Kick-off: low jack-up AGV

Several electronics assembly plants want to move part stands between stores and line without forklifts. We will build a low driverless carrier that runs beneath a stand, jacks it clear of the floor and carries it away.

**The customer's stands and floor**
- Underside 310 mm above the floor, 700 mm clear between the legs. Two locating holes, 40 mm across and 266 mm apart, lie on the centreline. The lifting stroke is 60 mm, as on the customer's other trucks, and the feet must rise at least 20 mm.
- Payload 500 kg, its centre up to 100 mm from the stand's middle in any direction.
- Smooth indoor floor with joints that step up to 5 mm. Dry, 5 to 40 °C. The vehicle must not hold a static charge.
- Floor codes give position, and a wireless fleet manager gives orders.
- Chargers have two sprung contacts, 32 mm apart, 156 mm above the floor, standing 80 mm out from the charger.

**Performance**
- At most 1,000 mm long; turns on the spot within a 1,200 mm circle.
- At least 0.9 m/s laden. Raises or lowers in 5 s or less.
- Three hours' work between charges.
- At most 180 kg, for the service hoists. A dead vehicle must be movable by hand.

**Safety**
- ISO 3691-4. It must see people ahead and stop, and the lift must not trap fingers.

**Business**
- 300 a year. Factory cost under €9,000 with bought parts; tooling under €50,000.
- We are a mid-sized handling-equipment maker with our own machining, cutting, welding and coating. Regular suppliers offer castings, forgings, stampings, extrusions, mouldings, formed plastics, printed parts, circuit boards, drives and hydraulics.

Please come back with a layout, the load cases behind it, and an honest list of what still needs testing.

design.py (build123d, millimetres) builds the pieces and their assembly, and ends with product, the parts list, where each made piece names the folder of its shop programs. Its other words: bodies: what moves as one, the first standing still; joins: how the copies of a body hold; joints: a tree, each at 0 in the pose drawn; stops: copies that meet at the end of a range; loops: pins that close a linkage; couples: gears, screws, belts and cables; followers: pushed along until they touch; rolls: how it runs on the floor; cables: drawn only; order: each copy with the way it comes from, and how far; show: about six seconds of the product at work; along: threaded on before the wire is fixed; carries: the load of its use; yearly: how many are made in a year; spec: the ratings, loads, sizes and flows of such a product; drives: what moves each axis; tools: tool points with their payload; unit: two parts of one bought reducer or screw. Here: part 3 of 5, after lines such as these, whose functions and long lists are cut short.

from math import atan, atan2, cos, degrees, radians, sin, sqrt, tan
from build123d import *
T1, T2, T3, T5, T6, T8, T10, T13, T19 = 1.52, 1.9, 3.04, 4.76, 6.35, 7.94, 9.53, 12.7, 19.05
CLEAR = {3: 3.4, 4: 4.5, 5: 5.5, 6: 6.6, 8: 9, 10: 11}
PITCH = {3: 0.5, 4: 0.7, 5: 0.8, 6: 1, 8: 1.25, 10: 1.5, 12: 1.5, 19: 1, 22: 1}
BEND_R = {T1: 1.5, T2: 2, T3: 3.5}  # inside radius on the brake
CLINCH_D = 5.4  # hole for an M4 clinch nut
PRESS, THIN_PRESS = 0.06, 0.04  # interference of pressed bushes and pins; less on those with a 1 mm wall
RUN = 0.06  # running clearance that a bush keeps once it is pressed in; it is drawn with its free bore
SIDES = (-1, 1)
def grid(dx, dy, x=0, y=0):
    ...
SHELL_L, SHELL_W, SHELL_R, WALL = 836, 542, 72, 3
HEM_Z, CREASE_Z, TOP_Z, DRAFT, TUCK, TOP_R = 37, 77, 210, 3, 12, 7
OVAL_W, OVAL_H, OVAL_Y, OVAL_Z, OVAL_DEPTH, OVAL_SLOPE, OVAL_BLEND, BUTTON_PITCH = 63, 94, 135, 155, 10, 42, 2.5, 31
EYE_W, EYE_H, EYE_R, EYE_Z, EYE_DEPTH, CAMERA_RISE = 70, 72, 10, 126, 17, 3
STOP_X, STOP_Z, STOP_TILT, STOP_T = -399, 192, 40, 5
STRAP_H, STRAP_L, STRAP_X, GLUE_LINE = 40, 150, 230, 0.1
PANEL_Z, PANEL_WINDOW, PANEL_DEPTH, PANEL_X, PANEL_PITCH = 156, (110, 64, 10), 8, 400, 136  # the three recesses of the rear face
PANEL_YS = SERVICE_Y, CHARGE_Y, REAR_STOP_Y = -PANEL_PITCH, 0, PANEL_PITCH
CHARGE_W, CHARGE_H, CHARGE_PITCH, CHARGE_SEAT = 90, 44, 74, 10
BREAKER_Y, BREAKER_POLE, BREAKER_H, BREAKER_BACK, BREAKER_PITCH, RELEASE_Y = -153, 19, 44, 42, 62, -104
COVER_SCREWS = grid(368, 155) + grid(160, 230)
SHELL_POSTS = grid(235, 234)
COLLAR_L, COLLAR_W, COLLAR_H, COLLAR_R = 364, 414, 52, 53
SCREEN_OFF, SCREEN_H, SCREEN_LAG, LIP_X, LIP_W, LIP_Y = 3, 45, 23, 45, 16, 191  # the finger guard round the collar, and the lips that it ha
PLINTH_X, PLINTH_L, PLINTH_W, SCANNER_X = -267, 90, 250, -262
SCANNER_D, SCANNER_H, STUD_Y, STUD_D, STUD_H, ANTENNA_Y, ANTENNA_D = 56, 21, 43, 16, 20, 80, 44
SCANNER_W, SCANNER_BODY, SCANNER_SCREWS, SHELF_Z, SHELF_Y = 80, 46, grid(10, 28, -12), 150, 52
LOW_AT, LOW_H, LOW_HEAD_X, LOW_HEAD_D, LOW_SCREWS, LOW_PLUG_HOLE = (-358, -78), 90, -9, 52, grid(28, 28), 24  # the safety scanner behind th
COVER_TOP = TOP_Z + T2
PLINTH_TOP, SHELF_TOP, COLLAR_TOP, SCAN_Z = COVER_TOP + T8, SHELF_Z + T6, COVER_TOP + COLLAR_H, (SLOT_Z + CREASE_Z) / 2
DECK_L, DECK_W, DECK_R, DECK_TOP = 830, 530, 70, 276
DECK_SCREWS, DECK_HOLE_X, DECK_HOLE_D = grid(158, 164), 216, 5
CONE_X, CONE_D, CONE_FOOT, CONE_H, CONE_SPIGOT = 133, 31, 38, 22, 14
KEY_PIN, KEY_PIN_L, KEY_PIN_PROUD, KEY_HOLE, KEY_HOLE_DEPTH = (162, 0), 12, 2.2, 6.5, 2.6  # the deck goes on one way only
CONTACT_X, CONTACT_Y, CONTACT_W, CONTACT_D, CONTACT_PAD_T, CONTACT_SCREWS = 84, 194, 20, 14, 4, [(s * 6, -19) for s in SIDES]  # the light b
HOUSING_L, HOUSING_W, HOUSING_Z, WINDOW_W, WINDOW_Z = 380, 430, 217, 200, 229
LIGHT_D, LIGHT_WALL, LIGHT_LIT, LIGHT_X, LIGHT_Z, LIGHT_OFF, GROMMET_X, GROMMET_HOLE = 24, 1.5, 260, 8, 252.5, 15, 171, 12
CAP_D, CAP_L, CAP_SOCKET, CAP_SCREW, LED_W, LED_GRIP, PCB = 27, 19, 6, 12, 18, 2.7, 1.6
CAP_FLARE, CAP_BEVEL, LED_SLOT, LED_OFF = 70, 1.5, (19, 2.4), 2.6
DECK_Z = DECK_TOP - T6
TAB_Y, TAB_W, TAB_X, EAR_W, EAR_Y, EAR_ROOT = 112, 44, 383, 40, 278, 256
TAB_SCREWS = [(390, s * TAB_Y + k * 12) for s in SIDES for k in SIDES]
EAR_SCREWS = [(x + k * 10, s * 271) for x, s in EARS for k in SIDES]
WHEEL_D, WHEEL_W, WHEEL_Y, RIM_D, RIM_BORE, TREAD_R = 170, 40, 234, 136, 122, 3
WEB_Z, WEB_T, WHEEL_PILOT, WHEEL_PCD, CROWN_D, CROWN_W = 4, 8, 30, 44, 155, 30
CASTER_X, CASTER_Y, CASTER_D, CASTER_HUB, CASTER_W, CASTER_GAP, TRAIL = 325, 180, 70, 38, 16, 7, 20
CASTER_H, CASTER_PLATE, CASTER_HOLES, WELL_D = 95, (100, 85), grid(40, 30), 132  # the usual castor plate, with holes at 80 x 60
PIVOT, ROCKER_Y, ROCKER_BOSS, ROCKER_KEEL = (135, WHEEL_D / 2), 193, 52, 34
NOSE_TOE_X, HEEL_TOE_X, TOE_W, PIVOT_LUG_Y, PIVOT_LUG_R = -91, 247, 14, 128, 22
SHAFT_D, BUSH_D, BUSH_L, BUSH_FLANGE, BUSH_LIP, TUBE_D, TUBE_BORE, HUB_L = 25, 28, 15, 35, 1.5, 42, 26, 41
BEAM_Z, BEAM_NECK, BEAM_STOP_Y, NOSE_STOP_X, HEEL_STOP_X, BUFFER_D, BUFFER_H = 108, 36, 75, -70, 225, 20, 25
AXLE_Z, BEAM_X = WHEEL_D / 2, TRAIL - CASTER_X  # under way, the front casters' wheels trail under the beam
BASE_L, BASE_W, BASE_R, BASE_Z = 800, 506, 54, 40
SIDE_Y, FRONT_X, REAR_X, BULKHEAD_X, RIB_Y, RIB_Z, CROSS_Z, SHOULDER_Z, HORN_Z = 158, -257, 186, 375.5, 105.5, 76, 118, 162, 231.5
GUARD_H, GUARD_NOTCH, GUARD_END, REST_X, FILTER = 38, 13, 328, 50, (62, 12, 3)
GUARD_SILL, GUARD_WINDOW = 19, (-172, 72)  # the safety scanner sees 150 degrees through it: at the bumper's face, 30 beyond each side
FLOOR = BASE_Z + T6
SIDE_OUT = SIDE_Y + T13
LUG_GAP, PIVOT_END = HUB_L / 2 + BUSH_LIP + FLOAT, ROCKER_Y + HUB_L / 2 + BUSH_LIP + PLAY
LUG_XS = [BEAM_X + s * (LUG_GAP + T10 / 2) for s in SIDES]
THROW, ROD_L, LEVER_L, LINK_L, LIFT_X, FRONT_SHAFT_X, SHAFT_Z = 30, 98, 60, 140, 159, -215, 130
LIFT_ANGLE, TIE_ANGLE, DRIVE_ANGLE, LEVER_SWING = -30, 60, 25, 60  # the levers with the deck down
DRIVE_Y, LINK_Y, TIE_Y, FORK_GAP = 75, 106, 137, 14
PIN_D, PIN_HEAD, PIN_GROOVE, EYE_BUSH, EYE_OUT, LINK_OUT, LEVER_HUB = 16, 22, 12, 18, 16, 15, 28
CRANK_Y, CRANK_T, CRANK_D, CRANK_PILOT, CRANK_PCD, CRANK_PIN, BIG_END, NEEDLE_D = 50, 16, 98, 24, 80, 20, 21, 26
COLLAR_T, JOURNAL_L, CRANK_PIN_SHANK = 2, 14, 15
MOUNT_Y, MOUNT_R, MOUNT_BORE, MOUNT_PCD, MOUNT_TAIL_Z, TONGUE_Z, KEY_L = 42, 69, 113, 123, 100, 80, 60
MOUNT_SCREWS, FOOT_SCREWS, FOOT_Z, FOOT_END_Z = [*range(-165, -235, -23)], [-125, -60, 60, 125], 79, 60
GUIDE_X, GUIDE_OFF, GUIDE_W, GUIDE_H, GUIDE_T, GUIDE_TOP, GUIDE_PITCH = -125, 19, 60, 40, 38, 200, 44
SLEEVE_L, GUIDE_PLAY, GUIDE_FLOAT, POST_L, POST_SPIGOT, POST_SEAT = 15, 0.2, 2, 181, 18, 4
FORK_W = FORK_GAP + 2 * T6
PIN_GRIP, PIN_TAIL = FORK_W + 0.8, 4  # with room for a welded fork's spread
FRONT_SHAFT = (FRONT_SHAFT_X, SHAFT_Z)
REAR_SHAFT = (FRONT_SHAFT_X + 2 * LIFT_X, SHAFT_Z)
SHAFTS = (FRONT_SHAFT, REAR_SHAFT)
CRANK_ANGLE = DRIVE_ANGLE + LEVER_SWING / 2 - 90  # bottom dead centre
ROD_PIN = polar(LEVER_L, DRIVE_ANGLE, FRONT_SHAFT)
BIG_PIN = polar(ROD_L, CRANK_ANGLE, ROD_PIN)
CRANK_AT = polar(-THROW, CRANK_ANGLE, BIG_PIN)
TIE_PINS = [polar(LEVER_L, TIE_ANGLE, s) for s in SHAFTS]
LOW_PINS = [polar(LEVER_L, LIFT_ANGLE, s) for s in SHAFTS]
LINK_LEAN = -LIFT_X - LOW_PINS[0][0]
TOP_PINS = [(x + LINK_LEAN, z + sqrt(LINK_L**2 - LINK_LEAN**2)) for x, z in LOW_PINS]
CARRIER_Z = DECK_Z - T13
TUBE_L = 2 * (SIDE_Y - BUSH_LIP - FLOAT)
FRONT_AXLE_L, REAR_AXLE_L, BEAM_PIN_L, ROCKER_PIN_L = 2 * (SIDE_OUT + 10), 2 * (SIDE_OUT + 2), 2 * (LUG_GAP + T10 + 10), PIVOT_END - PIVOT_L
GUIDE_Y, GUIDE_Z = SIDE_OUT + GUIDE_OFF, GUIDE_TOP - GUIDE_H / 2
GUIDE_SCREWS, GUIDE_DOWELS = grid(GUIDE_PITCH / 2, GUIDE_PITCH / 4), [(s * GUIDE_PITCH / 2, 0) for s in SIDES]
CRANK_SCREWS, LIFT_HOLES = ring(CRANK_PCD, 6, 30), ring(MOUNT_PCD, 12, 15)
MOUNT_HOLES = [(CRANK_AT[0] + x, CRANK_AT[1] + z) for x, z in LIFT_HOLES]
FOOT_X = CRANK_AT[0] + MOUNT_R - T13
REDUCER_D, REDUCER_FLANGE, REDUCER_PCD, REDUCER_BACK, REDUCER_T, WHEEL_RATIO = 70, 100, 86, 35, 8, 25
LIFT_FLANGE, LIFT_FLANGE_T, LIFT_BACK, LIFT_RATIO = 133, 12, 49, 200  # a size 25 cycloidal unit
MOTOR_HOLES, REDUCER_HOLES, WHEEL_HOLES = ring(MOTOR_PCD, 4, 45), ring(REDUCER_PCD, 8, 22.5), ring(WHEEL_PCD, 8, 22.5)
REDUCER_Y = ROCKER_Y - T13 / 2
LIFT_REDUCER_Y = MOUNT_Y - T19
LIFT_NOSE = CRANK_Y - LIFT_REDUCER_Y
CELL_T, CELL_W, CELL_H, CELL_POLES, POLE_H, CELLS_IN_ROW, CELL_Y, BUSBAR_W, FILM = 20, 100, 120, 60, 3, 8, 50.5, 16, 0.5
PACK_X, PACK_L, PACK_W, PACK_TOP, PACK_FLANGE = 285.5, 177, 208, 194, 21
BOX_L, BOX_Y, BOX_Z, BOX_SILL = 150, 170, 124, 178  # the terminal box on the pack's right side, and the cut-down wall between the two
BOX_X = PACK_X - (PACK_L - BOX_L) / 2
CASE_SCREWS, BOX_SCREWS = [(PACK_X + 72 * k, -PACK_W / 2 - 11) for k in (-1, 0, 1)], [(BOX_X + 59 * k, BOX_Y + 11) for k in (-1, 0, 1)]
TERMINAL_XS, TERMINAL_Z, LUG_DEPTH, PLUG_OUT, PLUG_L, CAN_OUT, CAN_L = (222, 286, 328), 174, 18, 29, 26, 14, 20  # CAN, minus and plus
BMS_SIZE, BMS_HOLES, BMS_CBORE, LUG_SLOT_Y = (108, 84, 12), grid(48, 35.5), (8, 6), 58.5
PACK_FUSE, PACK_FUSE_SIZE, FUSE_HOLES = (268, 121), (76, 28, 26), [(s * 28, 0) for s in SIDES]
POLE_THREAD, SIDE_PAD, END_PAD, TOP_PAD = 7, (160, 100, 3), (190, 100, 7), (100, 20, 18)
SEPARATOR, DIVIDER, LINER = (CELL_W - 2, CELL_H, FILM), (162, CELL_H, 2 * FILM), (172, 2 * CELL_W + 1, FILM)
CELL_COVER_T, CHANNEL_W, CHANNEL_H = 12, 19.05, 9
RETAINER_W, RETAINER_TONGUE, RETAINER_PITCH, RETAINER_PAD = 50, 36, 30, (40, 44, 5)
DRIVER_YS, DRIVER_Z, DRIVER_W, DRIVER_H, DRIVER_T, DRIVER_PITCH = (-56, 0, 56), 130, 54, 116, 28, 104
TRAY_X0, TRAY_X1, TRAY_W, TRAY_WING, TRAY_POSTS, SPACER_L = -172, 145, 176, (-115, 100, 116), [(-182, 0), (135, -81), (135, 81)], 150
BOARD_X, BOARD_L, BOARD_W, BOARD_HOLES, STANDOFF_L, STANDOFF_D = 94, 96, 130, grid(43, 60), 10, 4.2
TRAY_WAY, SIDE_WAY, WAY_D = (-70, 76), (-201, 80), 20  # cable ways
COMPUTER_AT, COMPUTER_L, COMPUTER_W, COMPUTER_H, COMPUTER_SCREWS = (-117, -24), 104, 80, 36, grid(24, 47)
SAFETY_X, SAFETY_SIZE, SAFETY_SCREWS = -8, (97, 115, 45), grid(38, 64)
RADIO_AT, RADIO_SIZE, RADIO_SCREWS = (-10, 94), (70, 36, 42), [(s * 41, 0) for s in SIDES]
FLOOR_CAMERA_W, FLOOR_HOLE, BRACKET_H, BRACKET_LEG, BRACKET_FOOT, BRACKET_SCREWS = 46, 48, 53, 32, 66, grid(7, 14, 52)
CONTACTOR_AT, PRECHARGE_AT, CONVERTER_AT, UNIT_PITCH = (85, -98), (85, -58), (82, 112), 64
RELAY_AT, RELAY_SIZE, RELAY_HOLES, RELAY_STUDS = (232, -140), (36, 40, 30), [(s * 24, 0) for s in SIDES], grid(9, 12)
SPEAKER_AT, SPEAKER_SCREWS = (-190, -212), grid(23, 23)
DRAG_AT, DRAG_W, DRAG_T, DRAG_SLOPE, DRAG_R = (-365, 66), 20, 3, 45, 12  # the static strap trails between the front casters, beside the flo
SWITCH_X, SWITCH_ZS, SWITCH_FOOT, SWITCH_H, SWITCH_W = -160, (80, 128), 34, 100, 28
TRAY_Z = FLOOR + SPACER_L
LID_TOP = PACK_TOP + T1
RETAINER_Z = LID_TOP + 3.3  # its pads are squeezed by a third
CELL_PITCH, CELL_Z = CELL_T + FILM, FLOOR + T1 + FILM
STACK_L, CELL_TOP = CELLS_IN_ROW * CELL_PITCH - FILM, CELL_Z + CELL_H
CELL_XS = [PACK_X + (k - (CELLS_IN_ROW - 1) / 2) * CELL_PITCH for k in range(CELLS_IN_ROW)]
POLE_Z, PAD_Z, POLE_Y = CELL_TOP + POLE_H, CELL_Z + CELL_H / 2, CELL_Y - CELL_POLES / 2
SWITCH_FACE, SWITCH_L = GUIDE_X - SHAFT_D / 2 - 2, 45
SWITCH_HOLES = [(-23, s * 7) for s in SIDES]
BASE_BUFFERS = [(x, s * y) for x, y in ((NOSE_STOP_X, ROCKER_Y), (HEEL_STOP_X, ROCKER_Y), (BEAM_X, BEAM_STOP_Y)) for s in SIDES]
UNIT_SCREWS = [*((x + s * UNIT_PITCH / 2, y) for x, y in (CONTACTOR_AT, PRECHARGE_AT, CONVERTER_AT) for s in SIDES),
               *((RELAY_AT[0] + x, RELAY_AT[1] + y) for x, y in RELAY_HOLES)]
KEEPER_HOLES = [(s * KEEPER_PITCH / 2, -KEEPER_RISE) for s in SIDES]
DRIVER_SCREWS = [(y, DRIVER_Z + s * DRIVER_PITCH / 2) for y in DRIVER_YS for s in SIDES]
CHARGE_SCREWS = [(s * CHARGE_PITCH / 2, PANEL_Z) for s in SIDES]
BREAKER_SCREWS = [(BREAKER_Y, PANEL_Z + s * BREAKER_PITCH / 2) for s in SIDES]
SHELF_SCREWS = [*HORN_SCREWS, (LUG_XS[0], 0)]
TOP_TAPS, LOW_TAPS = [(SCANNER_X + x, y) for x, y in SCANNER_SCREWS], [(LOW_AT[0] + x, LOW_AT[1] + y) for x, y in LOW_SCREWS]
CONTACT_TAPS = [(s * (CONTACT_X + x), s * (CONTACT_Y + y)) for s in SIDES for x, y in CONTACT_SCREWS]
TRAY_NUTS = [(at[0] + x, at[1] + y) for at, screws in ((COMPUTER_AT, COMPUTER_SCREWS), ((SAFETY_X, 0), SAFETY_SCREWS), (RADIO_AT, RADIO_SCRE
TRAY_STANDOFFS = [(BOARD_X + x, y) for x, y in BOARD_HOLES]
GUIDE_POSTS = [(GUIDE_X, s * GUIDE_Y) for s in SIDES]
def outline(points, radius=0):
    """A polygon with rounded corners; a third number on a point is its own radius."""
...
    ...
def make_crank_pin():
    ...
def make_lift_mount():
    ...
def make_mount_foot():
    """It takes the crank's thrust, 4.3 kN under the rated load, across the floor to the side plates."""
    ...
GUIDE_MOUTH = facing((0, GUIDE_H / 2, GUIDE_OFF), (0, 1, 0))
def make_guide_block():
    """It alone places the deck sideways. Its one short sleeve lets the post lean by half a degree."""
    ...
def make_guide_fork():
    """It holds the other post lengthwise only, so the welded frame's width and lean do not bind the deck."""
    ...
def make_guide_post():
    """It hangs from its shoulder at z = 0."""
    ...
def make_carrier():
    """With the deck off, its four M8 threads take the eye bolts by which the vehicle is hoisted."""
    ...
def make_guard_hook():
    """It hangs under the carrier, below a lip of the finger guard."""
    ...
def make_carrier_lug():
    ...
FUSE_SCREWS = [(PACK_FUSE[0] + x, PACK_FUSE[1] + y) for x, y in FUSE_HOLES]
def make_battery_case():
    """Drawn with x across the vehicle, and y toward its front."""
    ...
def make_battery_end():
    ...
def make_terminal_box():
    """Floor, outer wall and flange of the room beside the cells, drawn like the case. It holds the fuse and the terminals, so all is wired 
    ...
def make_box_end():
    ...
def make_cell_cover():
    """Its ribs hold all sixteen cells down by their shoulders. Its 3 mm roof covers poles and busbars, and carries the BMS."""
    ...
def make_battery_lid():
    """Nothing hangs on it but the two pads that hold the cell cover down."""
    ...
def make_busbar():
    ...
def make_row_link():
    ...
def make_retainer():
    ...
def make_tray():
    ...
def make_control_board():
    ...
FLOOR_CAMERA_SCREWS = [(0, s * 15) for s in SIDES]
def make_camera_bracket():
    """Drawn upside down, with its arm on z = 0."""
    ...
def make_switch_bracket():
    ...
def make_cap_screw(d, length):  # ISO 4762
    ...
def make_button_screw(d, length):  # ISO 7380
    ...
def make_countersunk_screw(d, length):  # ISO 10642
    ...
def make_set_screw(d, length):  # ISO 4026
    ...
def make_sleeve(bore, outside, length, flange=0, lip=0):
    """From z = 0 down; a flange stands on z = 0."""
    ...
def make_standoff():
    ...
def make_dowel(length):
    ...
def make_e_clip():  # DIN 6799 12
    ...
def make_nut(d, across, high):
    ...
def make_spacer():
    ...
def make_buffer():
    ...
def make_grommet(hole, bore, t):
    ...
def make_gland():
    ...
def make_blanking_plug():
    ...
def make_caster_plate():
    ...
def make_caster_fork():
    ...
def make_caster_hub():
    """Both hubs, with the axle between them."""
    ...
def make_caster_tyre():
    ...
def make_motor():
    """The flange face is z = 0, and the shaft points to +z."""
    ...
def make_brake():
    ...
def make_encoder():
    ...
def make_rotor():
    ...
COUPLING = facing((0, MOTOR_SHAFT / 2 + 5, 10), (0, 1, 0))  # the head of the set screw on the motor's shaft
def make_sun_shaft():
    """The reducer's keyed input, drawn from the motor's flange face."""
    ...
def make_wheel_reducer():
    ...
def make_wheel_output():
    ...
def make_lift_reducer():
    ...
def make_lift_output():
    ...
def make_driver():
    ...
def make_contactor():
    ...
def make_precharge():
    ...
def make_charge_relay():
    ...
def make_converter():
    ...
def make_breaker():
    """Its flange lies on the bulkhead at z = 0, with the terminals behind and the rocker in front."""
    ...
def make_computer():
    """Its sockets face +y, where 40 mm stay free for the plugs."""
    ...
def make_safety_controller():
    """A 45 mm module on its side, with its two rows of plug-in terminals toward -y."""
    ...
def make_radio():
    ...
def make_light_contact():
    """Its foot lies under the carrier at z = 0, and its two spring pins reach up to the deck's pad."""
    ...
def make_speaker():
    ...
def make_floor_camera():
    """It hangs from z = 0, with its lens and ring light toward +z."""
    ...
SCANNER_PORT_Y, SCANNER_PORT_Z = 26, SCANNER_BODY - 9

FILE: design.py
def make_scanner():
    """Only its optical head stands over the plinth."""
    r, seen = SCANNER_D / 2, PLINTH_TOP - SHELF_TOP
    top = seen + SCANNER_H
    with BuildPart() as scanner:
        with BuildSketch():
            RectangleRounded(SCANNER_W, SCANNER_W, 8)
        extrude(amount=SCANNER_BODY)
        add(turned([(0, 0), (r, 0), (r, seen + 3), (r - 1.5, seen + 3), (r - 1.5, top - 3), (r, top - 3), (r, top, 1), (0, top)]))
        with Locations((SCANNER_W / 2, SCANNER_PORT_Y, SCANNER_PORT_Z)):  # M12 socket
            Cylinder(6, 8, rotation=(0, 90, 0))
        with Locations(*((x, y, 0) for x, y in SCANNER_SCREWS)):
            Hole(2.5, 9)
    return scanner.part


def make_safety_scanner():
    """It hangs from z = 0, head down, with the middle of its window at the height of the front's slot."""
    r, beam = LOW_HEAD_D / 2, SHELF_Z - SCAN_Z
    with BuildPart() as scanner:
        with BuildSketch():
            RectangleRounded(SCANNER_W, SCANNER_W, 8)
        extrude(amount=SCANNER_BODY)
        with Locations((LOW_HEAD_X, 0)):
            add(turned([(0, 0), (r, 0), (r, beam - 8), (r - 1.5, beam - 8), (r - 1.5, beam + 8), (r, beam + 8), (r, LOW_H, 1), (0, LOW_H)]))
        Cylinder(6, 2 * T6, align=(Align.CENTER, Align.CENTER, Align.MAX))  # M12 socket
        with Locations(*LOW_SCREWS):
            Hole(2.5, 9)
    return scanner.part


def make_panel_part(head, stem, d=19):
    """A head (points from the panel's face up to the axis) on a threaded stem."""
    return turned([(0, -stem), (d / 2, -stem), (d / 2, 0), *head])


def make_push_button():
    return make_panel_part([(11, 0), (11, 3), (9.5, 5), (8, 5), (8, 6), (6, 7), (0, 7)], 26)


def make_key_switch():
    with BuildPart() as switch:
        add(make_panel_part([(11, 0), (11, 3), (8, 4), (8, 10), (0, 10)], 26))
        with Locations((0, 0, 10)):
            Box(2.5, 9, 12, mode=Mode.SUBTRACT)
    return switch.part


def make_antenna():
    return make_panel_part([(ANTENNA_D / 2, 0), (ANTENNA_D / 2, STUD_H, 3), (0, STUD_H)], 17)


def make_pack_terminal():
    """Inside, an M6 stud with its lug and nut; outside, the receptacle with its angled plug, whose lead leaves along x."""
    with BuildPart() as terminal:
        add(make_panel_part([(13, 0), (13, 4), (12, 4), (12, PLUG_OUT + 11, 3), (0, PLUG_OUT + 11)], 12))
        add(turned([(0, -LUG_DEPTH - 10), (3, -LUG_DEPTH - 10), (3, -LUG_DEPTH - 7), (6, -LUG_DEPTH - 7), (6, -12), (0, -12)]))
        with BuildSketch(Plane.YZ):
            add(circles(14, [(0, PLUG_OUT)]))
        extrude(amount=PLUG_L)
    return terminal.part


def make_pack_socket():
    """With its angled plug, whose lead leaves along x."""
    with BuildPart() as socket:
        add(make_panel_part([(11, 0), (11, 3), (9, 3), (9, CAN_OUT + 8, 2), (0, CAN_OUT + 8)], 12))
        with BuildSketch(Plane.YZ):
            add(circles(10, [(0, CAN_OUT)]))
        extrude(amount=CAN_L)
    return socket.part


def make_release_socket():
    return make_panel_part([(11, 0), (11, 7, 1), (0, 7)], 12)


def make_stop_body():
    return make_panel_part([(14, 0), (14, 9), (11, 12), (0, 12)], 26, 22)


def make_stop_head():
    return turned([(0, 12), (14, 12), (15, 23), (18, 24), (18, 29, 1.5), (0, 30)])


def make_front_camera():
    with BuildPart() as camera:
        add(make_panel_part([(14, 0), (14, 9), (12, 9), (12, 11), (14, 11), (14, 16), (11, 16), (11, 20), (0, 20)], 12, 22))
        with BuildSketch():
            RectangleRounded(44, 44, 6)
        extrude(amount=4)
    return camera.part


def make_camera_lens():
    return turned([(0, 20), (13, 20), (13, 24, 1), (0, 24.5)])


def make_lift_switch():
    """Its sensing face is z = 0."""
    return turned([(0, -SWITCH_L), (6, -SWITCH_L), (6, 0), (0, 0)])


CHARGE_T = PANEL_X - BULKHEAD_X - T6


def make_charge_block():
    with BuildPart() as block:
        with BuildSketch():
            RectangleRounded(CHARGE_W, CHARGE_H, 6)
        extrude(amount=CHARGE_T)
        with Locations(*((y, 0, CHARGE_T) for y, _ in CHARGE_SCREWS)):
            CounterBoreHole(CLEAR[5] / 2, 5, CHARGE_T - CHARGE_SEAT)
        with Locations(*((s * 16, 0, CHARGE_T) for s in SIDES)):
            Box(22, 32, 6, mode=Mode.SUBTRACT)
    return block.part


def make_charge_contact():
    with BuildPart() as contact:
        Box(22, 32, 4, align=(Align.CENTER, Align.CENTER, Align.MIN))
    return contact.part


def make_cell():
    with BuildPart() as cell:
        with BuildSketch():
            RectangleRounded(CELL_T, CELL_W, 2)
        extrude(amount=CELL_H)
        with Locations(*((0, s * CELL_POLES / 2, CELL_H) for s in SIDES)):
            Cylinder(6, POLE_H, align=(Align.CENTER, Align.CENTER, Align.MIN))
            with Locations((0, 0, POLE_H)):
                Hole(2, POLE_THREAD)
    return cell.part


def make_pack_unit(size, screws):
    """It stands on z = 0, and is screwed on from below."""
    with BuildPart() as unit:
        Box(*size, align=(Align.CENTER, Align.CENTER, Align.MIN))
        with Locations(*screws):
            Hole(2, 8)
    return unit.part


def make_static_strap():  # it earths the frame, which its tyres insulate
    """Its screw is on the z axis, and its tail lies on the floor."""
    knee, lap = DRAG_W * 3 / 4, DRAG_T * tan(radians(DRAG_SLOPE / 2))
    heel = knee + (BASE_Z - DRAG_T) / tan(radians(DRAG_SLOPE))
    with BuildPart() as strap:
        with BuildSketch(Plane.XZ):
            add(outline([(-DRAG_W / 2, BASE_Z), (-DRAG_W / 2, BASE_Z - DRAG_T), (knee, BASE_Z - DRAG_T, DRAG_R), (heel, 0, DRAG_R + DRAG_T), (heel + DRAG_W, 0),
                         (heel + DRAG_W, DRAG_T), (heel + lap, DRAG_T, DRAG_R), (knee + lap, BASE_Z, DRAG_R + DRAG_T)]))
        extrude(amount=DRAG_W / 2, both=True)
        Hole(CLEAR[6] / 2)
    return strap.part


def make_mat(length, width, thickness):
    with BuildPart() as mat:
        Box(length, width, thickness, align=(Align.CENTER, Align.CENTER, Align.MIN))
    return mat.part


# ---------------------------------------------------------------- places
UP, DOWN, FORE, AFT, LEFT, RIGHT = (0, 0, 1), (0, 0, -1), (-1, 0, 0), (1, 0, 0), (0, -1, 0), (0, 1, 0)
CASTERS = grid(CASTER_X, CASTER_Y)  # front left, front right, rear left, rear right
CASTER_SEATS = [Pos(x, y) * Rot(0, 0, 90 * (x > 0)) for x, y in CASTERS]  # the long side of each plate lies across beam or rocker
CASTER_WHEELS = [facing((x - TRAIL, y + s * CASTER_GAP / 2, CASTER_D / 2), (0, s, 0)) for x, y in CASTERS for s in SIDES]
WHEELS = [facing((0, s * WHEEL_Y, AXLE_Z), (0, s, 0), (-s, 0, 0)) for s in SIDES]
REDUCERS = [facing((0, s * REDUCER_Y, AXLE_Z), (0, s, 0), (-s, 0, 0)) for s in SIDES]
LIFT_REDUCER = facing((CRANK_AT[0], LIFT_REDUCER_Y, CRANK_AT[1]), RIGHT, FORE)
MOTORS = [*(at * Pos(0, 0, -REDUCER_BACK) for at in REDUCERS), LIFT_REDUCER * Pos(0, 0, -LIFT_BACK)]
CRANK = facing((CRANK_AT[0], CRANK_Y, CRANK_AT[1]), RIGHT, (cos(radians(CRANK_ANGLE)), 0, sin(radians(CRANK_ANGLE))))
BEAM_PIVOT = facing((BEAM_X, 0, BEAM_Z), FORE, LEFT)
HUBS = [*(lengthwise(s * ROCKER_Y, 0, PIVOT) for s in SIDES), BEAM_PIVOT]
ROCKER_PINS = [facing((PIVOT[0], s * (PIVOT_END - ROCKER_PIN_L / 2), PIVOT[1]), (0, s, 0), (s, 0, 0)) for s in SIDES]
TUBES = [lengthwise(0, 0, at) for at in SHAFTS]
BUSHES = [at * facing((0, 0, s * length / 2), (0, 0, s)) for places, length in ((HUBS, HUB_L), (TUBES, TUBE_L)) for at in places for s in SIDES]
KEEPERS = [TUBES[0] * Pos(0, 0, SIDE_OUT), BEAM_PIVOT * Pos(0, 0, LUG_GAP + T10)]
WASHERS = [*(at * Pos(0, 0, ROCKER_PIN_L / 2) for at in ROCKER_PINS), CRANK * Pos(THROW, 0, CRANK_T + COLLAR_T + JOURNAL_L)]
DRIVE_LEVERS, LIFT_LEVERS, TIE_LEVERS = ([lengthwise(s * (y + k * (FORK_GAP + T6) / 2), T6, at, angle) for at in shafts for s in sides for k in SIDES]
                                         for shafts, sides, y, angle in (([FRONT_SHAFT], [1], DRIVE_Y, DRIVE_ANGLE), (SHAFTS, SIDES, LINK_Y, LIFT_ANGLE), (SHAFTS, SIDES, TIE_Y, TIE_ANGLE)))
PINS = [(ROD_PIN, DRIVE_Y, -1, DOWN), *((at, s * LINK_Y, -s, UP) for at in LOW_PINS for s in SIDES), *((at, s * TIE_Y, s, DOWN) for at in TIE_PINS for s in SIDES),
        *((at, s * LINK_Y, s, FORE) for at in TOP_PINS for s in SIDES)]  # place, plane, side of the head, way of the clip
PIN_PLACES = [facing((x, y + head * FORK_W / 2, z), (0, head, 0), way) for (x, z), y, head, way in PINS]

GUIDES = [facing((GUIDE_X, s * SIDE_OUT, GUIDE_Z), (0, s, 0), (-s, 0, 0)) for s in SIDES]
HOUSINGS = [facing((0, s * HOUSING_W / 2, HOUSING_Z), (0, -s, 0), (s, 0, 0)) for s in SIDES]
LIGHTS = [at * Pos(-LIGHT_X, LIGHT_Z - HOUSING_Z, -LIGHT_OFF) for at in HOUSINGS]
CAPS = [at * facing((e * LIGHT_LIT / 2, 0, 0), (e, 0, 0), (0, -e, 0)) for at in LIGHTS for e in SIDES]
CAP_FEET = [at * facing((0, -LIGHT_OFF, CAP_SCREW), LEFT) for at in CAPS]
BUTTONS = [on_front(s * OVAL_Y, OVAL_Z, OVAL_DEPTH) * Pos(0, k * BUTTON_PITCH / 2) for s in SIDES for k in (1, -1)]  # start, reset, mode, key
FRONT_CAMERA = on_front(0, EYE_Z, EYE_DEPTH) * Pos(0, CAMERA_RISE)
DRIVERS = [facing((REAR_X, y, DRIVER_Z), FORE, LEFT) for y in DRIVER_YS]
CAMERA_BRACKET = facing((0, 0, FLOOR + BRACKET_H), DOWN, AFT)
CHARGE_BLOCK, BREAKER = (facing((BULKHEAD_X + T6, y, PANEL_Z), AFT) for y in (CHARGE_Y, BREAKER_Y))
RELEASE, REAR_STOP = on_rear(RELEASE_Y, PANEL_DEPTH), on_rear(REAR_STOP_Y, PANEL_DEPTH)
CAN_SOCKET, *TERMINALS = (facing((x, BOX_Y, TERMINAL_Z), RIGHT, way) for x, way in zip(TERMINAL_XS, (FORE, FORE, AFT)))
RINGS = [[facing((0, s * (COLLAR_W / 2 + off), z), (0, -s, 0), (s, 0, 0)) for s in SIDES]
         for off, z in ((0, COVER_TOP), (SCREEN_OFF, COLLAR_TOP - BEND_R[T1] - SCREEN_H))]  # collar, finger guard
KNEE = WALL * (1 / cos(radians(SKIRT_LEAN)) - 1) / (tan(radians(DRAFT)) + tan(radians(SKIRT_LEAN)))  # where the inner faces of shell and skirt meet, above the crease
IN_CREASE = Pos(0, -WALL - GLUE_LINE - KNEE * tan(radians(DRAFT)), CREASE_Z + KNEE) * Rot(90 + DRAFT, 0, 0)
STRAPS = [*(Pos(x, y) * Rot(0, 0, 180 * (y < 0)) * IN_CREASE for x, y in grid(STRAP_X, SHELL_W / 2)), Pos(SHELL_L / 2, 0) * Rot(0, 0, -90) * IN_CREASE]
ENDS = [Rot(0, 0, 180), Location()]  # front, rear
CONTACTS = [end * Pos(CONTACT_X, CONTACT_Y, CARRIER_Z) for end in ENDS]  # left, right
TRAY_TOP, BOARD_Z = TRAY_Z + T3, TRAY_Z + STANDOFF_L
BUSBARS = [((a + b) / 2, s * (CELL_Y + (-1) ** k * CELL_POLES / 2)) for s in SIDES for k, (a, b) in enumerate(zip(CELL_XS, CELL_XS[1:]))]
NUT_H = 4


def named(piece, *numbers):
    return [f"{piece}-{k}" for k in numbers]


def span(piece, first, last=None):
    """Copies first to last, or 1 to first."""
    return named(piece, *(range(first, last + 1) if last else range(1, first + 1)))


def nth(piece, k, count):
    """The k-th set of count copies."""
    return span(piece, (k - 1) * count + 1, k * count)


if __name__ == "__main__":
    m4x6, m4x8, m4x10, m5x12, m5x16, m6x12, m6x20, m8x20 = (make_cap_screw(*size) for size in ((4, 6), (4, 8), (4, 10), (5, 12), (5, 16), (6, 12), (6, 20), (8, 20)))
    m19_nut, m22_nut, buffer, spacer = make_nut(19, 24, NUT_H), make_nut(22, 27, NUT_H), make_buffer(), make_spacer()
    clinch_nut = make_sleeve(4, CLINCH_D, 0.9, 7.9, 2)

    def many(shape, places):
        return [at * shape for at in places]

    def standing(points, z):
        return [Pos(x, y, z) for x, y in points]

    assembly = Compound(children=[
        Pos(0, 0, BASE_Z) * make_base_plate(),  # Base plate-1
        *many(make_side_plate(), [lengthwise(s * (SIDE_Y + T13 / 2), T13) for s in SIDES]),  # Side plate
        crosswise(FRONT_X) * make_front_plate(),  # Front plate-1
        crosswise(REAR_X) * make_rear_plate(),  # Rear plate-1
        *many(make_pivot_lug(), [lengthwise(s * (PIVOT_LUG_Y + T13 / 2), T13, PIVOT) for s in SIDES]),  # Pivot lug
        crosswise(BULKHEAD_X) * make_bulkhead(),  # Bulkhead-1
        *many(make_nose_rib(), [lengthwise(s * (RIB_Y + T6 / 2), T6) for s in SIDES]),  # Nose rib
        *many(make_tail_rib(), [lengthwise(s * (RIB_Y + T6 / 2), T6) for s in SIDES]),  # Tail rib
        *many(make_beam_lug(), [crosswise(x - T10 / 2) for x in LUG_XS]),  # Beam lug
        *many(make_end_guard(), [end * facing((BASE_L / 2 - 2, 0, FLOOR), FORE, LEFT) for end in ENDS]),  # End guard
        *many(make_mat(*FILTER), [facing((2 - BASE_L / 2, s * TAB_Y, FLOOR + GUARD_SILL - FILTER[1] / 2), FORE, LEFT) for s in SIDES]),  # Air filter
        *many(buffer, standing(BASE_BUFFERS, FLOOR)),  # Swing buffer
        *many(buffer, standing(grid(REST_X, SIDE_Y + T13 / 2), HORN_Z)),  # Rest pad
        *many(make_grommet(WAY_D, 15, T13), [facing((SIDE_WAY[0], s * SIDE_OUT, SIDE_WAY[1]), (0, -s, 0)) for s in SIDES]),  # Side grommet

        *many(make_rocker(), [lengthwise(s * ROCKER_Y, T13) for s in SIDES]),  # Rocker
        crosswise(BEAM_X - T19 / 2) * make_caster_beam(),  # Caster beam-1
        *many(make_pivot_hub(), HUBS),  # Pivot hub
        *many(make_sleeve(SHAFT_D + RUN + PRESS, BUSH_D + PRESS, BUSH_L, BUSH_FLANGE, BUSH_LIP), BUSHES),  # Flanged bush
        *many(make_caster_pad(), [at * Pos(0, 0, CASTER_H) for at in CASTER_SEATS]),  # Caster pad
        *many(make_caster_plate(), CASTER_SEATS),  # Caster plate
        *many(make_caster_fork(), standing(CASTERS, 0)),  # Caster fork
        *many(make_caster_hub(), [lengthwise(y, 0, (x - TRAIL, CASTER_D / 2)) for x, y in CASTERS]),  # Caster hub
        *many(make_caster_tyre(), CASTER_WHEELS),  # Caster tyre
        *many(make_cap_screw(8, 16), [at * facing((x, y, CASTER_H - 5), DOWN) for at in CASTER_SEATS for x, y in CASTER_HOLES]),  # Caster screw
        TUBES[0] * make_front_axle(),  # Front axle-1
        TUBES[1] * Rot(0, 0, 180) * make_rear_axle(),  # Rear axle-1
        *many(make_rocker_pin(), ROCKER_PINS),  # Rocker pin
        BEAM_PIVOT * make_beam_pin(),  # Beam pin-1
        *many(make_keeper(), KEEPERS),  # Keeper
        *many(m6x12, [at * Pos(x, y, T5) for at in KEEPERS for x, y in KEEPER_HOLES]),  # Keeper screw
        *many(make_set_screw(6, 20), standing([(REAR_SHAFT[0], y) for y in REAR_AXLE_FLATS[0]], SHAFT_Z + SHAFT_D / 2 - REAR_AXLE_FLATS[2] + 20)),  # Axle set screw
        *many(make_set_screw(6, 12), [Pos(PIVOT[0], s * (PIVOT_LUG_Y + T13 / 2), PIVOT[1] + SHAFT_D / 2 - ROCKER_PIN_FLATS[2] + 12) for s in SIDES]),  # Pin set screw
        *many(make_end_washer(), WASHERS),  # End washer
        *many(m8x20, [at * Pos(0, 0, T5) for at in WASHERS]),  # End screw

        *many(make_motor(), MOTORS),  # Motor stator
        *many(make_rotor(), MOTORS),  # Motor rotor
        *many(make_brake(), MOTORS),  # Motor brake
        *many(make_encoder(), MOTORS),  # Motor encoder
        *many(m5x16, [at * facing((x, y, -8), DOWN) for at in MOTORS for x, y in MOTOR_HOLES]),  # Motor screw
        *many(make_set_screw(4, 5), [at * COUPLING for at in MOTORS]),  # Coupling screw
        *many(make_wheel_reducer(), REDUCERS),  # Wheel reducer
        *many(make_sun_shaft(), MOTORS[:2]),  # Wheel reducer sun
        *many(make_wheel_output(), REDUCERS),  # Wheel reducer output
        *many(m6x20, [at * Pos(x, y, T13) for at in REDUCERS for x, y in REDUCER_HOLES]),  # Wheel reducer screw
        *many(make_wheel_hub(), WHEELS),  # Wheel hub
        *many(make_tyre(), WHEELS),  # Tyre
        *many(m5x16, [at * Pos(x, y, WEB_Z + WEB_T) for at in WHEELS for x, y in WHEEL_HOLES]),  # Wheel screw

        lengthwise(MOUNT_Y - T19 / 2, T19) * make_lift_mount(),  # Lift mount-1
        *many(make_button_screw(10, 20), [facing((x, MOUNT_Y - T19 / 2, BASE_Z), DOWN) for x in MOUNT_SCREWS]),  # Mount screw
        crosswise(FOOT_X) * make_mount_foot(),  # Mount foot-1
        *many(make_button_screw(6, 16), [facing((FOOT_X + T13 / 2, y, BASE_Z), DOWN) for y in FOOT_SCREWS]),  # Foot screw
        LIFT_REDUCER * make_lift_reducer(),  # Lift reducer-1
        MOTORS[2] * make_sun_shaft(),  # Lift reducer input-1
        CRANK * Pos(0, 0, -LIFT_NOSE) * make_lift_output(),  # Lift reducer output-1
        *many(make_cap_screw(5, 30), [facing((x, MOUNT_Y, z), RIGHT) for x, z in MOUNT_HOLES]),  # Lift reducer screw
        CRANK * make_crank(),  # Crank-1
        *many(m8x20, [CRANK * Pos(x, y, CRANK_T - CRANK_CBORE[1]) for x, y in CRANK_SCREWS]),  # Crank screw
        CRANK * Pos(THROW, 0, CRANK_T) * make_crank_pin(),  # Crank pin-1
        lengthwise(DRIVE_Y, T13, BIG_PIN, CRANK_ANGLE + 180) * make_connecting_rod(),  # Connecting rod-1
        lengthwise(DRIVE_Y, -12, BIG_PIN) * make_sleeve(CRANK_PIN + 0.04, NEEDLE_D, 12),  # Needle bearing-1
        *many(make_cross_tube(), TUBES),  # Cross tube
        *many(make_drive_lever(), DRIVE_LEVERS),  # Drive lever
        *many(make_lever(), LIFT_LEVERS),  # Lever
        *many(make_tie_lever(), TIE_LEVERS),  # Tie lever
        *many(make_lift_link(), [lengthwise(s * LINK_Y, T13, low, degrees(atan2(top[1] - low[1], LINK_LEAN))) for low, top in zip(LOW_PINS, TOP_PINS) for s in SIDES]),  # Lift link
        *many(make_tie_rod(), [lengthwise(s * TIE_Y, T13, TIE_PINS[0]) for s in SIDES]),  # Tie rod
        *many(make_sleeve(PIN_SHANK + RUN + THIN_PRESS, EYE_BUSH + THIN_PRESS, 12), [lengthwise(y, -12, at) for at, y, _, _ in PINS]),  # Eye bush
        *many(make_link_pin(), PIN_PLACES),  # Link pin
        *many(make_e_clip(), [at * Pos(0, 0, 0.025 - PIN_GRIP - CLIP_GROOVE) for at in PIN_PLACES]),  # Pin clip
        GUIDES[0] * make_guide_block(),  # Guide block-1
        GUIDES[1] * make_guide_fork(),  # Guide fork-1
        GUIDES[0] * GUIDE_MOUTH * make_sleeve(SHAFT_D + GUIDE_PLAY, BUSH_D + PRESS, SLEEVE_L),  # Guide sleeve-1
        *many(make_dowel(24), [at * Pos(x, y, -12) for at in GUIDES for x, y in GUIDE_DOWELS]),  # Guide dowel
        *many(make_cap_screw(6, 50), [at * Pos(x, y, GUIDE_T) for at in GUIDES for x, y in GUIDE_SCREWS]),  # Guide screw
        Pos(0, 0, CARRIER_Z) * make_carrier(),  # Carrier-1
        *many(make_carrier_lug(), [lengthwise(s * (LINK_Y + k * (FORK_GAP + T6) / 2), T6, at) for at in TOP_PINS for s in SIDES for k in SIDES]),  # Carrier lug
        *many(make_guard_hook(), [end * crosswise(s * LIP_X - T6 / 2) for end in ENDS for s in SIDES]),  # Guard hook
        Pos(*KEY_PIN, DECK_Z + KEY_PIN_PROUD - KEY_PIN_L) * make_dowel(KEY_PIN_L),  # Deck pin-1
        *many(make_light_contact(), CONTACTS),  # Light contact
        *many(m4x10, [facing((x, y, CARRIER_Z - 3), DOWN) for x, y in CONTACT_TAPS]),  # Contact screw
        *many(make_guide_post(), standing(GUIDE_POSTS, CARRIER_Z)),  # Guide post
        *many(make_countersunk_screw(10, 25), standing(GUIDE_POSTS, DECK_Z)),  # Post screw

        Pos(0, 0, DECK_Z) * make_deck(),  # Deck-1
        *many(make_countersunk_screw(8, 16), standing(DECK_SCREWS, DECK_TOP)),  # Deck screw
        *many(make_cone(), [Pos(s * CONE_X, 0, DECK_TOP) for s in SIDES]),  # Cone
        *many(make_sleeve(6.4, 18, 1.6), [Pos(s * CONE_X, 0, DECK_Z) for s in SIDES]),  # Cone washer
        *many(m6x12, [facing((s * CONE_X, 0, DECK_Z - 1.6), DOWN) for s in SIDES]),  # Cone screw
        *many(make_housing_side(), HOUSINGS),  # Housing side
        crosswise(-HOUSING_L / 2) * make_housing_front(),  # Housing front-1
        crosswise(HOUSING_L / 2 - T3) * make_housing_back(),  # Housing back-1
        *many(make_light_tube(), [at * Rot(0, 90, 0) for at in LIGHTS]),  # Light tube
        *many(make_led_board(), [at * Pos(0, 0, LED_OFF + PCB / 2) * Rot(180, 0, 0) for at in LIGHTS]),  # LED board
        *many(make_light_cap(), CAPS),  # Light cap
        *many(make_countersunk_screw(3, 8), [at * Pos(0, 0, T3) for at in CAP_FEET]),  # Cap screw
        *many(make_blanking_plug(), [at * Pos(0, 0, CAP_L) for at in CAPS[::2]]),  # Light plug
        *many(make_gland(), [at * Pos(0, 0, CAP_L) for at in CAPS[1::2]]),  # Light gland
        *many(make_mat(CONTACT_W, CONTACT_D + 8, CONTACT_PAD_T), [at * Pos(0, 4, T13 - CONTACT_PAD_T) for at in CONTACTS]),  # Contact pad
        *many(make_grommet(GROMMET_HOLE, 5, T3), [*(at * Pos(GROMMET_X, LIGHT_Z - HOUSING_Z) for at in HOUSINGS), Pos(*TRAY_WAY, TRAY_Z)]),  # Grommet

        Location() * make_shell(),  # Shell-1
        Location() * make_skirt(),  # Skirt-1
        *many(make_seam_strap(), STRAPS),  # Seam strap
        on_rear(CHARGE_Y) * make_charge_pod(),  # Charge pod-1
        on_rear(SERVICE_Y) * make_service_pod(),  # Service pod-1
        on_rear(REAR_STOP_Y) * make_rear_stop_pod(),  # Rear stop pod-1
        *many(make_oval_pod(), [on_front(s * OVAL_Y, OVAL_Z) for s in SIDES]),  # Oval pod
        on_front(0, EYE_Z) * make_camera_pod(),  # Camera pod-1
        Location() * make_stop_pod(),  # Stop pod-1
        *many(make_shell_boss(), standing(SHELL_POSTS, TRAY_Z)),  # Shell boss
        *many(make_cover_boss(), standing(COVER_SCREWS, TOP_Z - WALL)),  # Cover boss
        *many(make_sleeve(4, 5, 6), standing(COVER_SCREWS, TOP_Z - WALL)),  # Cover insert
        *many(spacer, standing(SHELL_POSTS + TRAY_POSTS, FLOOR)),  # Spacer
        *many(m5x16, standing(SHELL_POSTS, TRAY_Z + 5)),  # Shell screw
        *many(make_push_button(), BUTTONS[:3]),  # Push button
        BUTTONS[3] * make_key_switch(),  # Key switch-1
        RELEASE * make_release_socket(),  # Release socket-1
        *many(m19_nut, [at * Pos(0, 0, -WALL - NUT_H) for at in (*BUTTONS, RELEASE)]),  # Button nut
        *many(make_stop_body(), [STOP_PANEL, REAR_STOP]),  # Stop button
        *many(make_stop_head(), [STOP_PANEL, REAR_STOP]),  # Stop button head
        FRONT_CAMERA * make_front_camera(),  # Front camera-1
        FRONT_CAMERA * make_camera_lens(),  # Front camera lens-1
        *many(m22_nut, [at * Pos(0, 0, -t - NUT_H) for at, t in ((STOP_PANEL, STOP_T), (FRONT_CAMERA, WALL), (REAR_STOP, WALL))]),  # Panel nut
        Pos(0, 0, TOP_Z) * make_top_cover(),  # Top cover-1
        *many(make_button_screw(4, 12), standing(COVER_SCREWS, COVER_TOP)),  # Cover screw
        *many(make_collar(), RINGS[0]),  # Collar
        *many(make_finger_guard(), RINGS[1]),  # Finger guard
        Pos(0, 0, COVER_TOP) * make_hem_switch(),  # Hem switch-1
        Pos(0, 0, COVER_TOP) * make_plinth(),  # Plinth-1
        Pos(0, 0, SHELF_Z) * make_scanner_shelf(),  # Scanner shelf-1
        *many(m5x16, standing(SHELF_SCREWS, SHELF_TOP)),  # Shelf screw
        Pos(SCANNER_X, 0, SHELF_TOP) * make_scanner(),  # Scanner-1
        facing((*LOW_AT, SHELF_Z), DOWN) * make_safety_scanner(),  # Safety scanner-1
        *many(m5x12, [*(facing((x, y, SHELF_Z), DOWN) for x, y in TOP_TAPS), *standing(LOW_TAPS, SHELF_TOP)]),  # Scanner screw
        *many(make_guard_stud(), standing(STUDS, PLINTH_TOP)),  # Guard stud
        *many(make_cap_screw(5, 20), [facing((x, y, TOP_Z), DOWN) for x, y in STUDS]),  # Stud screw
        *many(make_antenna(), standing(ANTENNAS, PLINTH_TOP)),  # Antenna
        *many(m19_nut, standing(ANTENNAS, TOP_Z - NUT_H)),  # Antenna nut
        *many(make_bumper_rail(), [end * Pos(0, 0, FLOOR) for end in ENDS]),  # Bumper rail
        *many(make_safety_edge(), [end * Pos(0, 0, FLOOR + T6 / 2) for end in ENDS]),  # Safety edge
        *many(m5x12, [end * Pos(x, y, FLOOR + T6) for end in ENDS for x, y in TAB_SCREWS + EAR_SCREWS]),  # Rail screw

        Pos(PACK_X, 0, FLOOR) * Rot(0, 0, 90) * make_battery_case(),  # Battery case-1
        *many(make_battery_end(), [crosswise(PACK_X - T1 / 2 + s * (PACK_L - T1) / 2) for s in SIDES]),  # Battery end
        Pos(BOX_X, 0, BOX_Z) * Rot(0, 0, 90) * make_terminal_box(),  # Terminal box-1
        *many(make_box_end(), [crosswise(BOX_X - T1 / 2 + s * (BOX_L - T1) / 2) for s in SIDES]),  # Box end
        *many(clinch_nut, [facing((x, y, PACK_TOP - T1), DOWN) for x, y in CASE_SCREWS + BOX_SCREWS]),  # Clinch nut
        *many(make_mat(*SIDE_PAD), [facing((PACK_X, s * (PACK_W / 2 - T1), PAD_Z), (0, -s, 0)) for s in SIDES]),  # Side pad
        *many(make_mat(*END_PAD), [facing((PACK_X + s * (PACK_L / 2 - T1), 0, PAD_Z), (-s, 0, 0)) for s in SIDES]),  # End pad
        *many(make_mat(*TOP_PAD), [facing((PACK_X + 15, s * 56, PACK_TOP), DOWN) for s in SIDES]),  # Top pad
        Pos(PACK_X, 0, FLOOR + T1) * make_mat(*LINER),  # Floor liner-1
        *many(make_cell(), [Pos(x, s * CELL_Y, CELL_Z) for s in SIDES for x in CELL_XS]),  # Cell
        *many(make_mat(*SEPARATOR), [facing((x + CELL_T / 2, s * CELL_Y, PAD_Z), AFT) for s in SIDES for x in CELL_XS[:-1]]),  # Separator
        facing((PACK_X, FILM, PAD_Z), LEFT) * make_mat(*DIVIDER),  # Row divider-1
        *many(make_busbar(), standing(BUSBARS, POLE_Z)),  # Busbar
        Pos(CELL_XS[-1], 0, POLE_Z) * Rot(0, 0, 90) * make_row_link(),  # Row link-1
        *many(make_button_screw(4, 6), [Pos(x, y, POLE_Z + T1 * ((x, abs(y)) != (CELL_XS[0], POLE_Y))) for x in CELL_XS for s in SIDES for y in (s * POLE_Y, s * (POLE_Y + CELL_POLES))]),  # Pole screw
        Pos(PACK_X, 0, CELL_TOP) * make_cell_cover(),  # Cell cover-1
        Pos(PACK_X, 0, CELL_TOP + CELL_COVER_T) * make_pack_unit(BMS_SIZE, BMS_HOLES),  # Battery management-1
        *many(make_cap_screw(4, 12), [facing((PACK_X + x, y, CELL_TOP + BMS_CBORE[1]), DOWN) for x, y in BMS_HOLES]),  # BMS screw
        Pos(*PACK_FUSE, BOX_Z + T1) * make_pack_unit(PACK_FUSE_SIZE, FUSE_HOLES),  # Main fuse-1
        *many(m4x8, [facing((x, y, BOX_Z), DOWN) for x, y in FUSE_SCREWS]),  # Fuse screw
        *many(make_pack_terminal(), TERMINALS),  # Battery terminal
        CAN_SOCKET * make_pack_socket(),  # Battery socket-1
        *many(m19_nut, [at * Pos(0, 0, -T1 - NUT_H) for at in (*TERMINALS, CAN_SOCKET)]),  # Terminal nut
        Pos(0, 0, PACK_TOP) * make_battery_lid(),  # Battery lid-1
        *many(m4x6, standing(CASE_SCREWS + BOX_SCREWS, LID_TOP)),  # Lid screw
        Pos(0, 0, RETAINER_Z) * make_retainer(),  # Retainer-1
        *many(make_mat(*RETAINER_PAD), [facing((PACK_X + s * 60, 0, RETAINER_Z), DOWN) for s in SIDES]),  # Retainer pad
        *many(m5x12, [Pos(REAR_X + T10 / 2, s * RETAINER_PITCH / 2, RETAINER_Z + T3) for s in SIDES]),  # Retainer screw
        CHARGE_BLOCK * make_charge_block(),  # Charge block-1

        *many(make_charge_contact(), [CHARGE_BLOCK * Pos(s * 16, 0, CHARGE_T - 3) for s in SIDES]),  # Charge contact
        *many(m5x16, [CHARGE_BLOCK * Pos(y, 0, CHARGE_SEAT) for y, _ in CHARGE_SCREWS]),  # Charge screw
        BREAKER * make_breaker(),  # Main breaker-1
        *many(m4x8, [facing((BULKHEAD_X + T6 + 3, y, z), AFT) for y, z in BREAKER_SCREWS]),  # Breaker screw
        *many(make_driver(), DRIVERS),  # Servo driver
        *many(m4x10, [facing((REAR_X - 3, y, z), FORE) for y, z in DRIVER_SCREWS]),  # Driver screw
        Pos(*CONTACTOR_AT, FLOOR) * make_contactor(),  # Contactor-1
        Pos(*PRECHARGE_AT, FLOOR) * make_precharge(),  # Precharge module-1
        Pos(*CONVERTER_AT, FLOOR) * make_converter(),  # Converter-1
        Pos(*RELAY_AT, FLOOR) * make_charge_relay(),  # Charge relay-1
        *many(m4x8, standing(UNIT_SCREWS, FLOOR + 3)),  # Unit screw
        CAMERA_BRACKET * make_camera_bracket(),  # Camera bracket-1
        CAMERA_BRACKET * Pos(0, 0, T2) * make_floor_camera(),  # Floor camera-1
        *many(m4x8, [CAMERA_BRACKET * facing((x, y, 0), DOWN) for x, y in FLOOR_CAMERA_SCREWS]),  # Camera screw
        *many(m4x8, standing(BRACKET_SCREWS, FLOOR + T2)),  # Bracket screw
        Pos(*SPEAKER_AT, FLOOR) * make_speaker(),  # Speaker-1
        *many(m4x10, [Pos(*SPEAKER_AT) * at for at in standing(SPEAKER_SCREWS, FLOOR + 4)]),  # Speaker screw
        Pos(*DRAG_AT) * make_static_strap(),  # Static strap-1
        facing((*DRAG_AT, BASE_Z - DRAG_T), DOWN) * make_button_screw(6, 16),  # Strap screw-1
        Pos(SWITCH_X, GUIDE_Y, FLOOR) * make_switch_bracket(),  # Switch bracket-1
        *many(m4x8, [Pos(SWITCH_X + x, GUIDE_Y + y, FLOOR + T3) for x, y in SWITCH_HOLES]),  # Switch screw
        *many(make_lift_switch(), [facing((SWITCH_FACE, GUIDE_Y, z), AFT) for z in SWITCH_ZS]),  # Lift switch
        *many(make_nut(12, 17, NUT_H), [facing((x, GUIDE_Y, z), AFT) for x in (SWITCH_X - T3 - NUT_H, SWITCH_X) for z in SWITCH_ZS]),  # Switch nut
        Pos(0, 0, TRAY_Z) * make_tray(),  # Tray-1
        *many(m5x12, standing(TRAY_POSTS, TRAY_TOP)),  # Tray screw
        *many(clinch_nut, [facing((x, y, TRAY_Z), DOWN) for x, y in TRAY_NUTS]),  # Tray nut
        *many(make_standoff(), standing(TRAY_STANDOFFS, TRAY_Z)),  # Standoff
        Pos(BOARD_X, 0, BOARD_Z) * make_control_board(),  # Control board-1
        *many(make_cap_screw(3, 8), standing(TRAY_STANDOFFS, BOARD_Z + PCB)),  # Board screw
        Pos(*COMPUTER_AT, TRAY_TOP) * make_computer(),  # Navigation computer-1
        Pos(SAFETY_X, 0, TRAY_TOP) * make_safety_controller(),  # Safety controller-1
        Pos(*RADIO_AT, TRAY_TOP) * make_radio(),  # Wireless switch-1
        *many(m4x8, standing(TRAY_NUTS, TRAY_TOP + 3)),  # Computer screw
    ])


# ---------------------------------------------------------------- the product
def made(name, material, finish, **more):
    return {name: {"folder": name.lower().replace(" ", "_"), "material": material, "finish": finish, **more}}


def unit(name, finish, grams, material="steel", *threads):
    return {"bought": name, "finish": finish, "grams": grams, "material": material, **({"threads": list(threads)} if threads else {})}


def thread(d, z0, z1, at=(0, 0), male=False, pitch=None):
    return {"male": male, "d": d, "pitch": pitch or PITCH[d], "from": [*at, z0], "to": [*at, z1]}


def reducer_threads(d, holes, flange_t, back):
    return [*(thread(d, 0, -flange_t, at) for at in holes), *(thread(5, -back, 14 - back, at) for at in MOTOR_HOLES)]


def hinge(name, on, moves, at, axis, travel=None, **more):
    return {"name": name, "type": "hinge", "on": on, "moves": moves, "at": list(at), "axis": list(axis), **({"range": list(travel)} if travel else {}), **more}


def in_plane(point, y):
    return point[0], y, point[1]


def put(copies, way=UP, travel=300):
    return {"put": [copies] if isinstance(copies, str) else copies, "from": list(way), "travel": round(travel, 1)}


def lead(copies, *path):
    return {"put": [copies] if isinstance(copies, str) else copies, "path": [list(move) for move in path]}


def group(name, first, *steps):
    return {"group": name, "steps": [{"put": [first] if isinstance(first, str) else first}, *steps]}


def axis_of(place, sign=1):
    return tuple(round(sign * v, 5) for v in Plane(place).z_dir)


S355, S235, DC01, SHAFTING = "structural steel S355", "mild steel S235", "steel DC01", "hardened shaft steel"
RED, BLACK, GREY, ZINC, BRIGHT, YELLOW = "#d0262c paint", "#26272a paint", "#3c3e42 paint", "zinc steel", "steel", "#c9a43c plastic"
MOTOR = "servo motor 48 V 400 W 3000 rpm 1.27 N m with 24 V brake and encoder"
WHEEL_GEAR = f"planetary wheel reducer {WHEEL_RATIO}:1, 3 kN output bearings, lip seal"
LIFT_GEAR = f"cycloidal reducer {LIFT_RATIO}:1, size 25, 245 N m, with output bearings for 780 N m of tilt"
CASTER, STOP, CAMERA, CHARGER = "twin-wheel swivel castor 70 mm, 250 kg", "emergency stop button 22 mm, 2 NC, 24 V", "obstacle camera M22, 5 V 2 W", "charge contact block 60 V 30 A"
SIDE_NAMES = ("left", "right")
CASTER_NAMES = [f"{end} {side}" for end in ("front", "rear") for side in SIDE_NAMES]
# Screws in steel and aluminium are set with medium threadlocker, which is not listed as a join
SCREWS = {"ISO4762 M3x8": ["Board screw"], "ISO4762 M4x6": ["Lid screw"],
          "ISO4762 M4x8": ["Unit screw", "Camera screw", "Bracket screw", "Switch screw", "Computer screw", "Breaker screw", "Fuse screw"],
          "ISO4762 M4x12": ["BMS screw"],
          "ISO4762 M4x10": ["Driver screw", "Speaker screw", "Contact screw"], "ISO4762 M5x12": ["Rail screw", "Retainer screw", "Tray screw", "Scanner screw"],
          "ISO4762 M5x16": ["Motor screw", "Wheel screw", "Shell screw", "Shelf screw", "Charge screw"], "ISO4762 M5x20": ["Stud screw"],
          "ISO4762 M5x30": ["Lift reducer screw"], "ISO4762 M6x12": ["Keeper screw", "Cone screw"],
          "ISO4762 M6x20": ["Wheel reducer screw"], "ISO4762 M6x50": ["Guide screw"], "ISO4762 M8x16": ["Caster screw"],
          "ISO4762 M8x20": ["End screw", "Crank screw"],
          "ISO7380 M4x6": ["Pole screw"], "ISO7380 M4x12": ["Cover screw"], "ISO7380 M6x16": ["Foot screw", "Strap screw"], "ISO7380 M10x20": ["Mount screw"],
          "ISO10642 M3x8": ["Cap screw"], "ISO10642 M8x16": ["Deck screw"], "ISO10642 M10x25": ["Post screw"],
          "ISO4026 M4x5": ["Coupling screw"], "ISO4026 M6x12": ["Pin set screw"], "ISO4026 M6x20": ["Axle set screw"],
          "ISO2338 6x24": ["Guide dowel"], f"ISO2338 6x{KEY_PIN_L}": ["Deck pin"], "DIN6799 12": ["Pin clip"],
          "INSERT M4x6": ["Cover insert"], "CLINCH M4": ["Clinch nut", "Tray nut"], "STANDOFF M3x10": ["Standoff"]}
MADE = [(S355, GREY, ["Base plate", "Side plate", "Front plate", "Rear plate", "Pivot lug", "Bulkhead", "Nose rib", "Tail rib", "Beam lug", "Rocker", "Caster beam",
                      "Pivot hub", "Caster pad", "Carrier", "Carrier lug", "Guard hook"]),
        (S355, ZINC, ["Keeper", "End washer", "Lift mount", "Mount foot", "Connecting rod", "Cross tube", "Lever", "Tie lever", "Drive lever", "Lift link", "Tie rod",
                      "Scanner shelf"]),
        (S355, RED, ["Deck"]), (S355, BLACK, ["Bumper rail"]),
        (S235, RED, ["Housing side", "Housing front", "Housing back"]), (S235, ZINC, ["Retainer", "Switch bracket"]),
        (DC01, GREY, ["End guard", "Battery case", "Battery end", "Terminal box", "Box end", "Battery lid"]),
        (DC01, BLACK, ["Top cover", "Collar", "Finger guard"]), (DC01, ZINC, ["Camera bracket"]),
        (SHAFTING, "chrome", ["Front axle", "Rear axle", "Rocker pin", "Beam pin", "Guide post"]),
        ("case-hardening steel 16MnCr5", BRIGHT, ["Link pin"]), ("bearing steel 100Cr6", BRIGHT, ["Crank pin"]), ("alloy steel 42CrMo4", "blackened steel", ["Crank"]),
        ("steel C45", RED, ["Cone"]), ("steel C45", "blackened steel", ["Wheel hub"]), ("phosphor bronze", "bronze", ["Guide fork"]),
        ("TPU", YELLOW, ["Tyre"]),
        ("aluminium 6061-T6", "aluminium", ["Guide block"]), ("aluminium 6061-T6", BLACK, ["Plinth", "Guard stud"]), ("aluminium 5052-H32", "aluminium", ["Tray"]),
        ("copper", "copper", ["Busbar", "Row link"]), ("phenolic laminate", "#7a4a22 plastic", ["Cell cover"]), ("ABS", BLACK, ["Shell", "Skirt"]),
        ("PA12", BLACK, ["Oval pod", "Camera pod", "Stop pod", "Charge pod", "Service pod", "Rear stop pod"]),
        ("PA12", "black plastic", ["Shell boss", "Cover boss"]), ("ABS", "black plastic", ["Seam strap"]), ("PC", "#19e632 plastic", ["Light tube"]),
        ("FR4", "green plastic", ["Control board", "LED board"])]
BUFFER = unit("rubber bump stop 20 x 25, M6 stud", "black rubber", 12, "rubber", thread(6, 0, -6, male=True))
M19_NUT = unit("panel nut M19 x 1", "chrome", 6, "brass", thread(19, 0, NUT_H))
COUPLING_THREAD = {**thread(4, 0, 0), "from": list((COUPLING * Pos(0, 0, 1)).position), "to": list((COUPLING * Pos(0, 0, -5)).position)}
PIECES = {
    **{k: v for material, finish, names in MADE for name in names for k, v in made(name, material, finish).items()},
    **made("Light cap", "aluminium 6061-T6", BLACK, threads=[thread(12, CAP_L, CAP_SOCKET)]),
    **{name: {"bought": size} for size, names in SCREWS.items() for name in names},
    "Swing buffer": BUFFER, "Rest pad": BUFFER, "Button nut": M19_NUT, "Antenna nut": M19_NUT, "Terminal nut": M19_NUT,
    "Panel nut": unit("panel nut M22 x 1", "chrome", 7, "brass", thread(22, 0, NUT_H)),
    "Switch nut": unit("sensor nut M12 x 1", "chrome", 4, "brass", thread(12, 0, NUT_H, pitch=1)),
    "Cone washer": unit("washer ISO 7093 M6", ZINC, 3),
    "Spacer": unit("hexagon spacer M5 x 150, male and female", ZINC, 170, "steel", thread(5, 0, -6, male=True), thread(5, SPACER_L, SPACER_L - 14)),
    "Flanged bush": unit("PTFE-lined flanged plain bearing bush 25 x 28 x 16.5", "bronze", 21, "bronze"),
    "Eye bush": unit("PTFE-lined plain bearing bush 16 x 18 x 12", "bronze", 5, "bronze"),
    "Guide sleeve": unit("polymer plain bearing bush 25 x 28 x 15, bore D11", "#3a3a3c plastic", 3, "plastic"),
    "Needle bearing": unit("full-complement drawn-cup needle bearing F-2012, 20 x 26 x 12", BRIGHT, 14),
    "Caster plate": unit(CASTER, ZINC, 420), "Caster fork": unit(CASTER, ZINC, 440), "Caster hub": unit(CASTER, "blackened steel", 220),
    "Caster tyre": unit(CASTER, YELLOW, 60, "polyurethane"),
    "Motor stator": unit(MOTOR, BLACK, 950, "aluminium"), "Motor rotor": unit(MOTOR, BRIGHT, 390), "Motor brake": unit(MOTOR, GREY, 460),
    "Motor encoder": unit(MOTOR, "black plastic", 100, "plastic"),
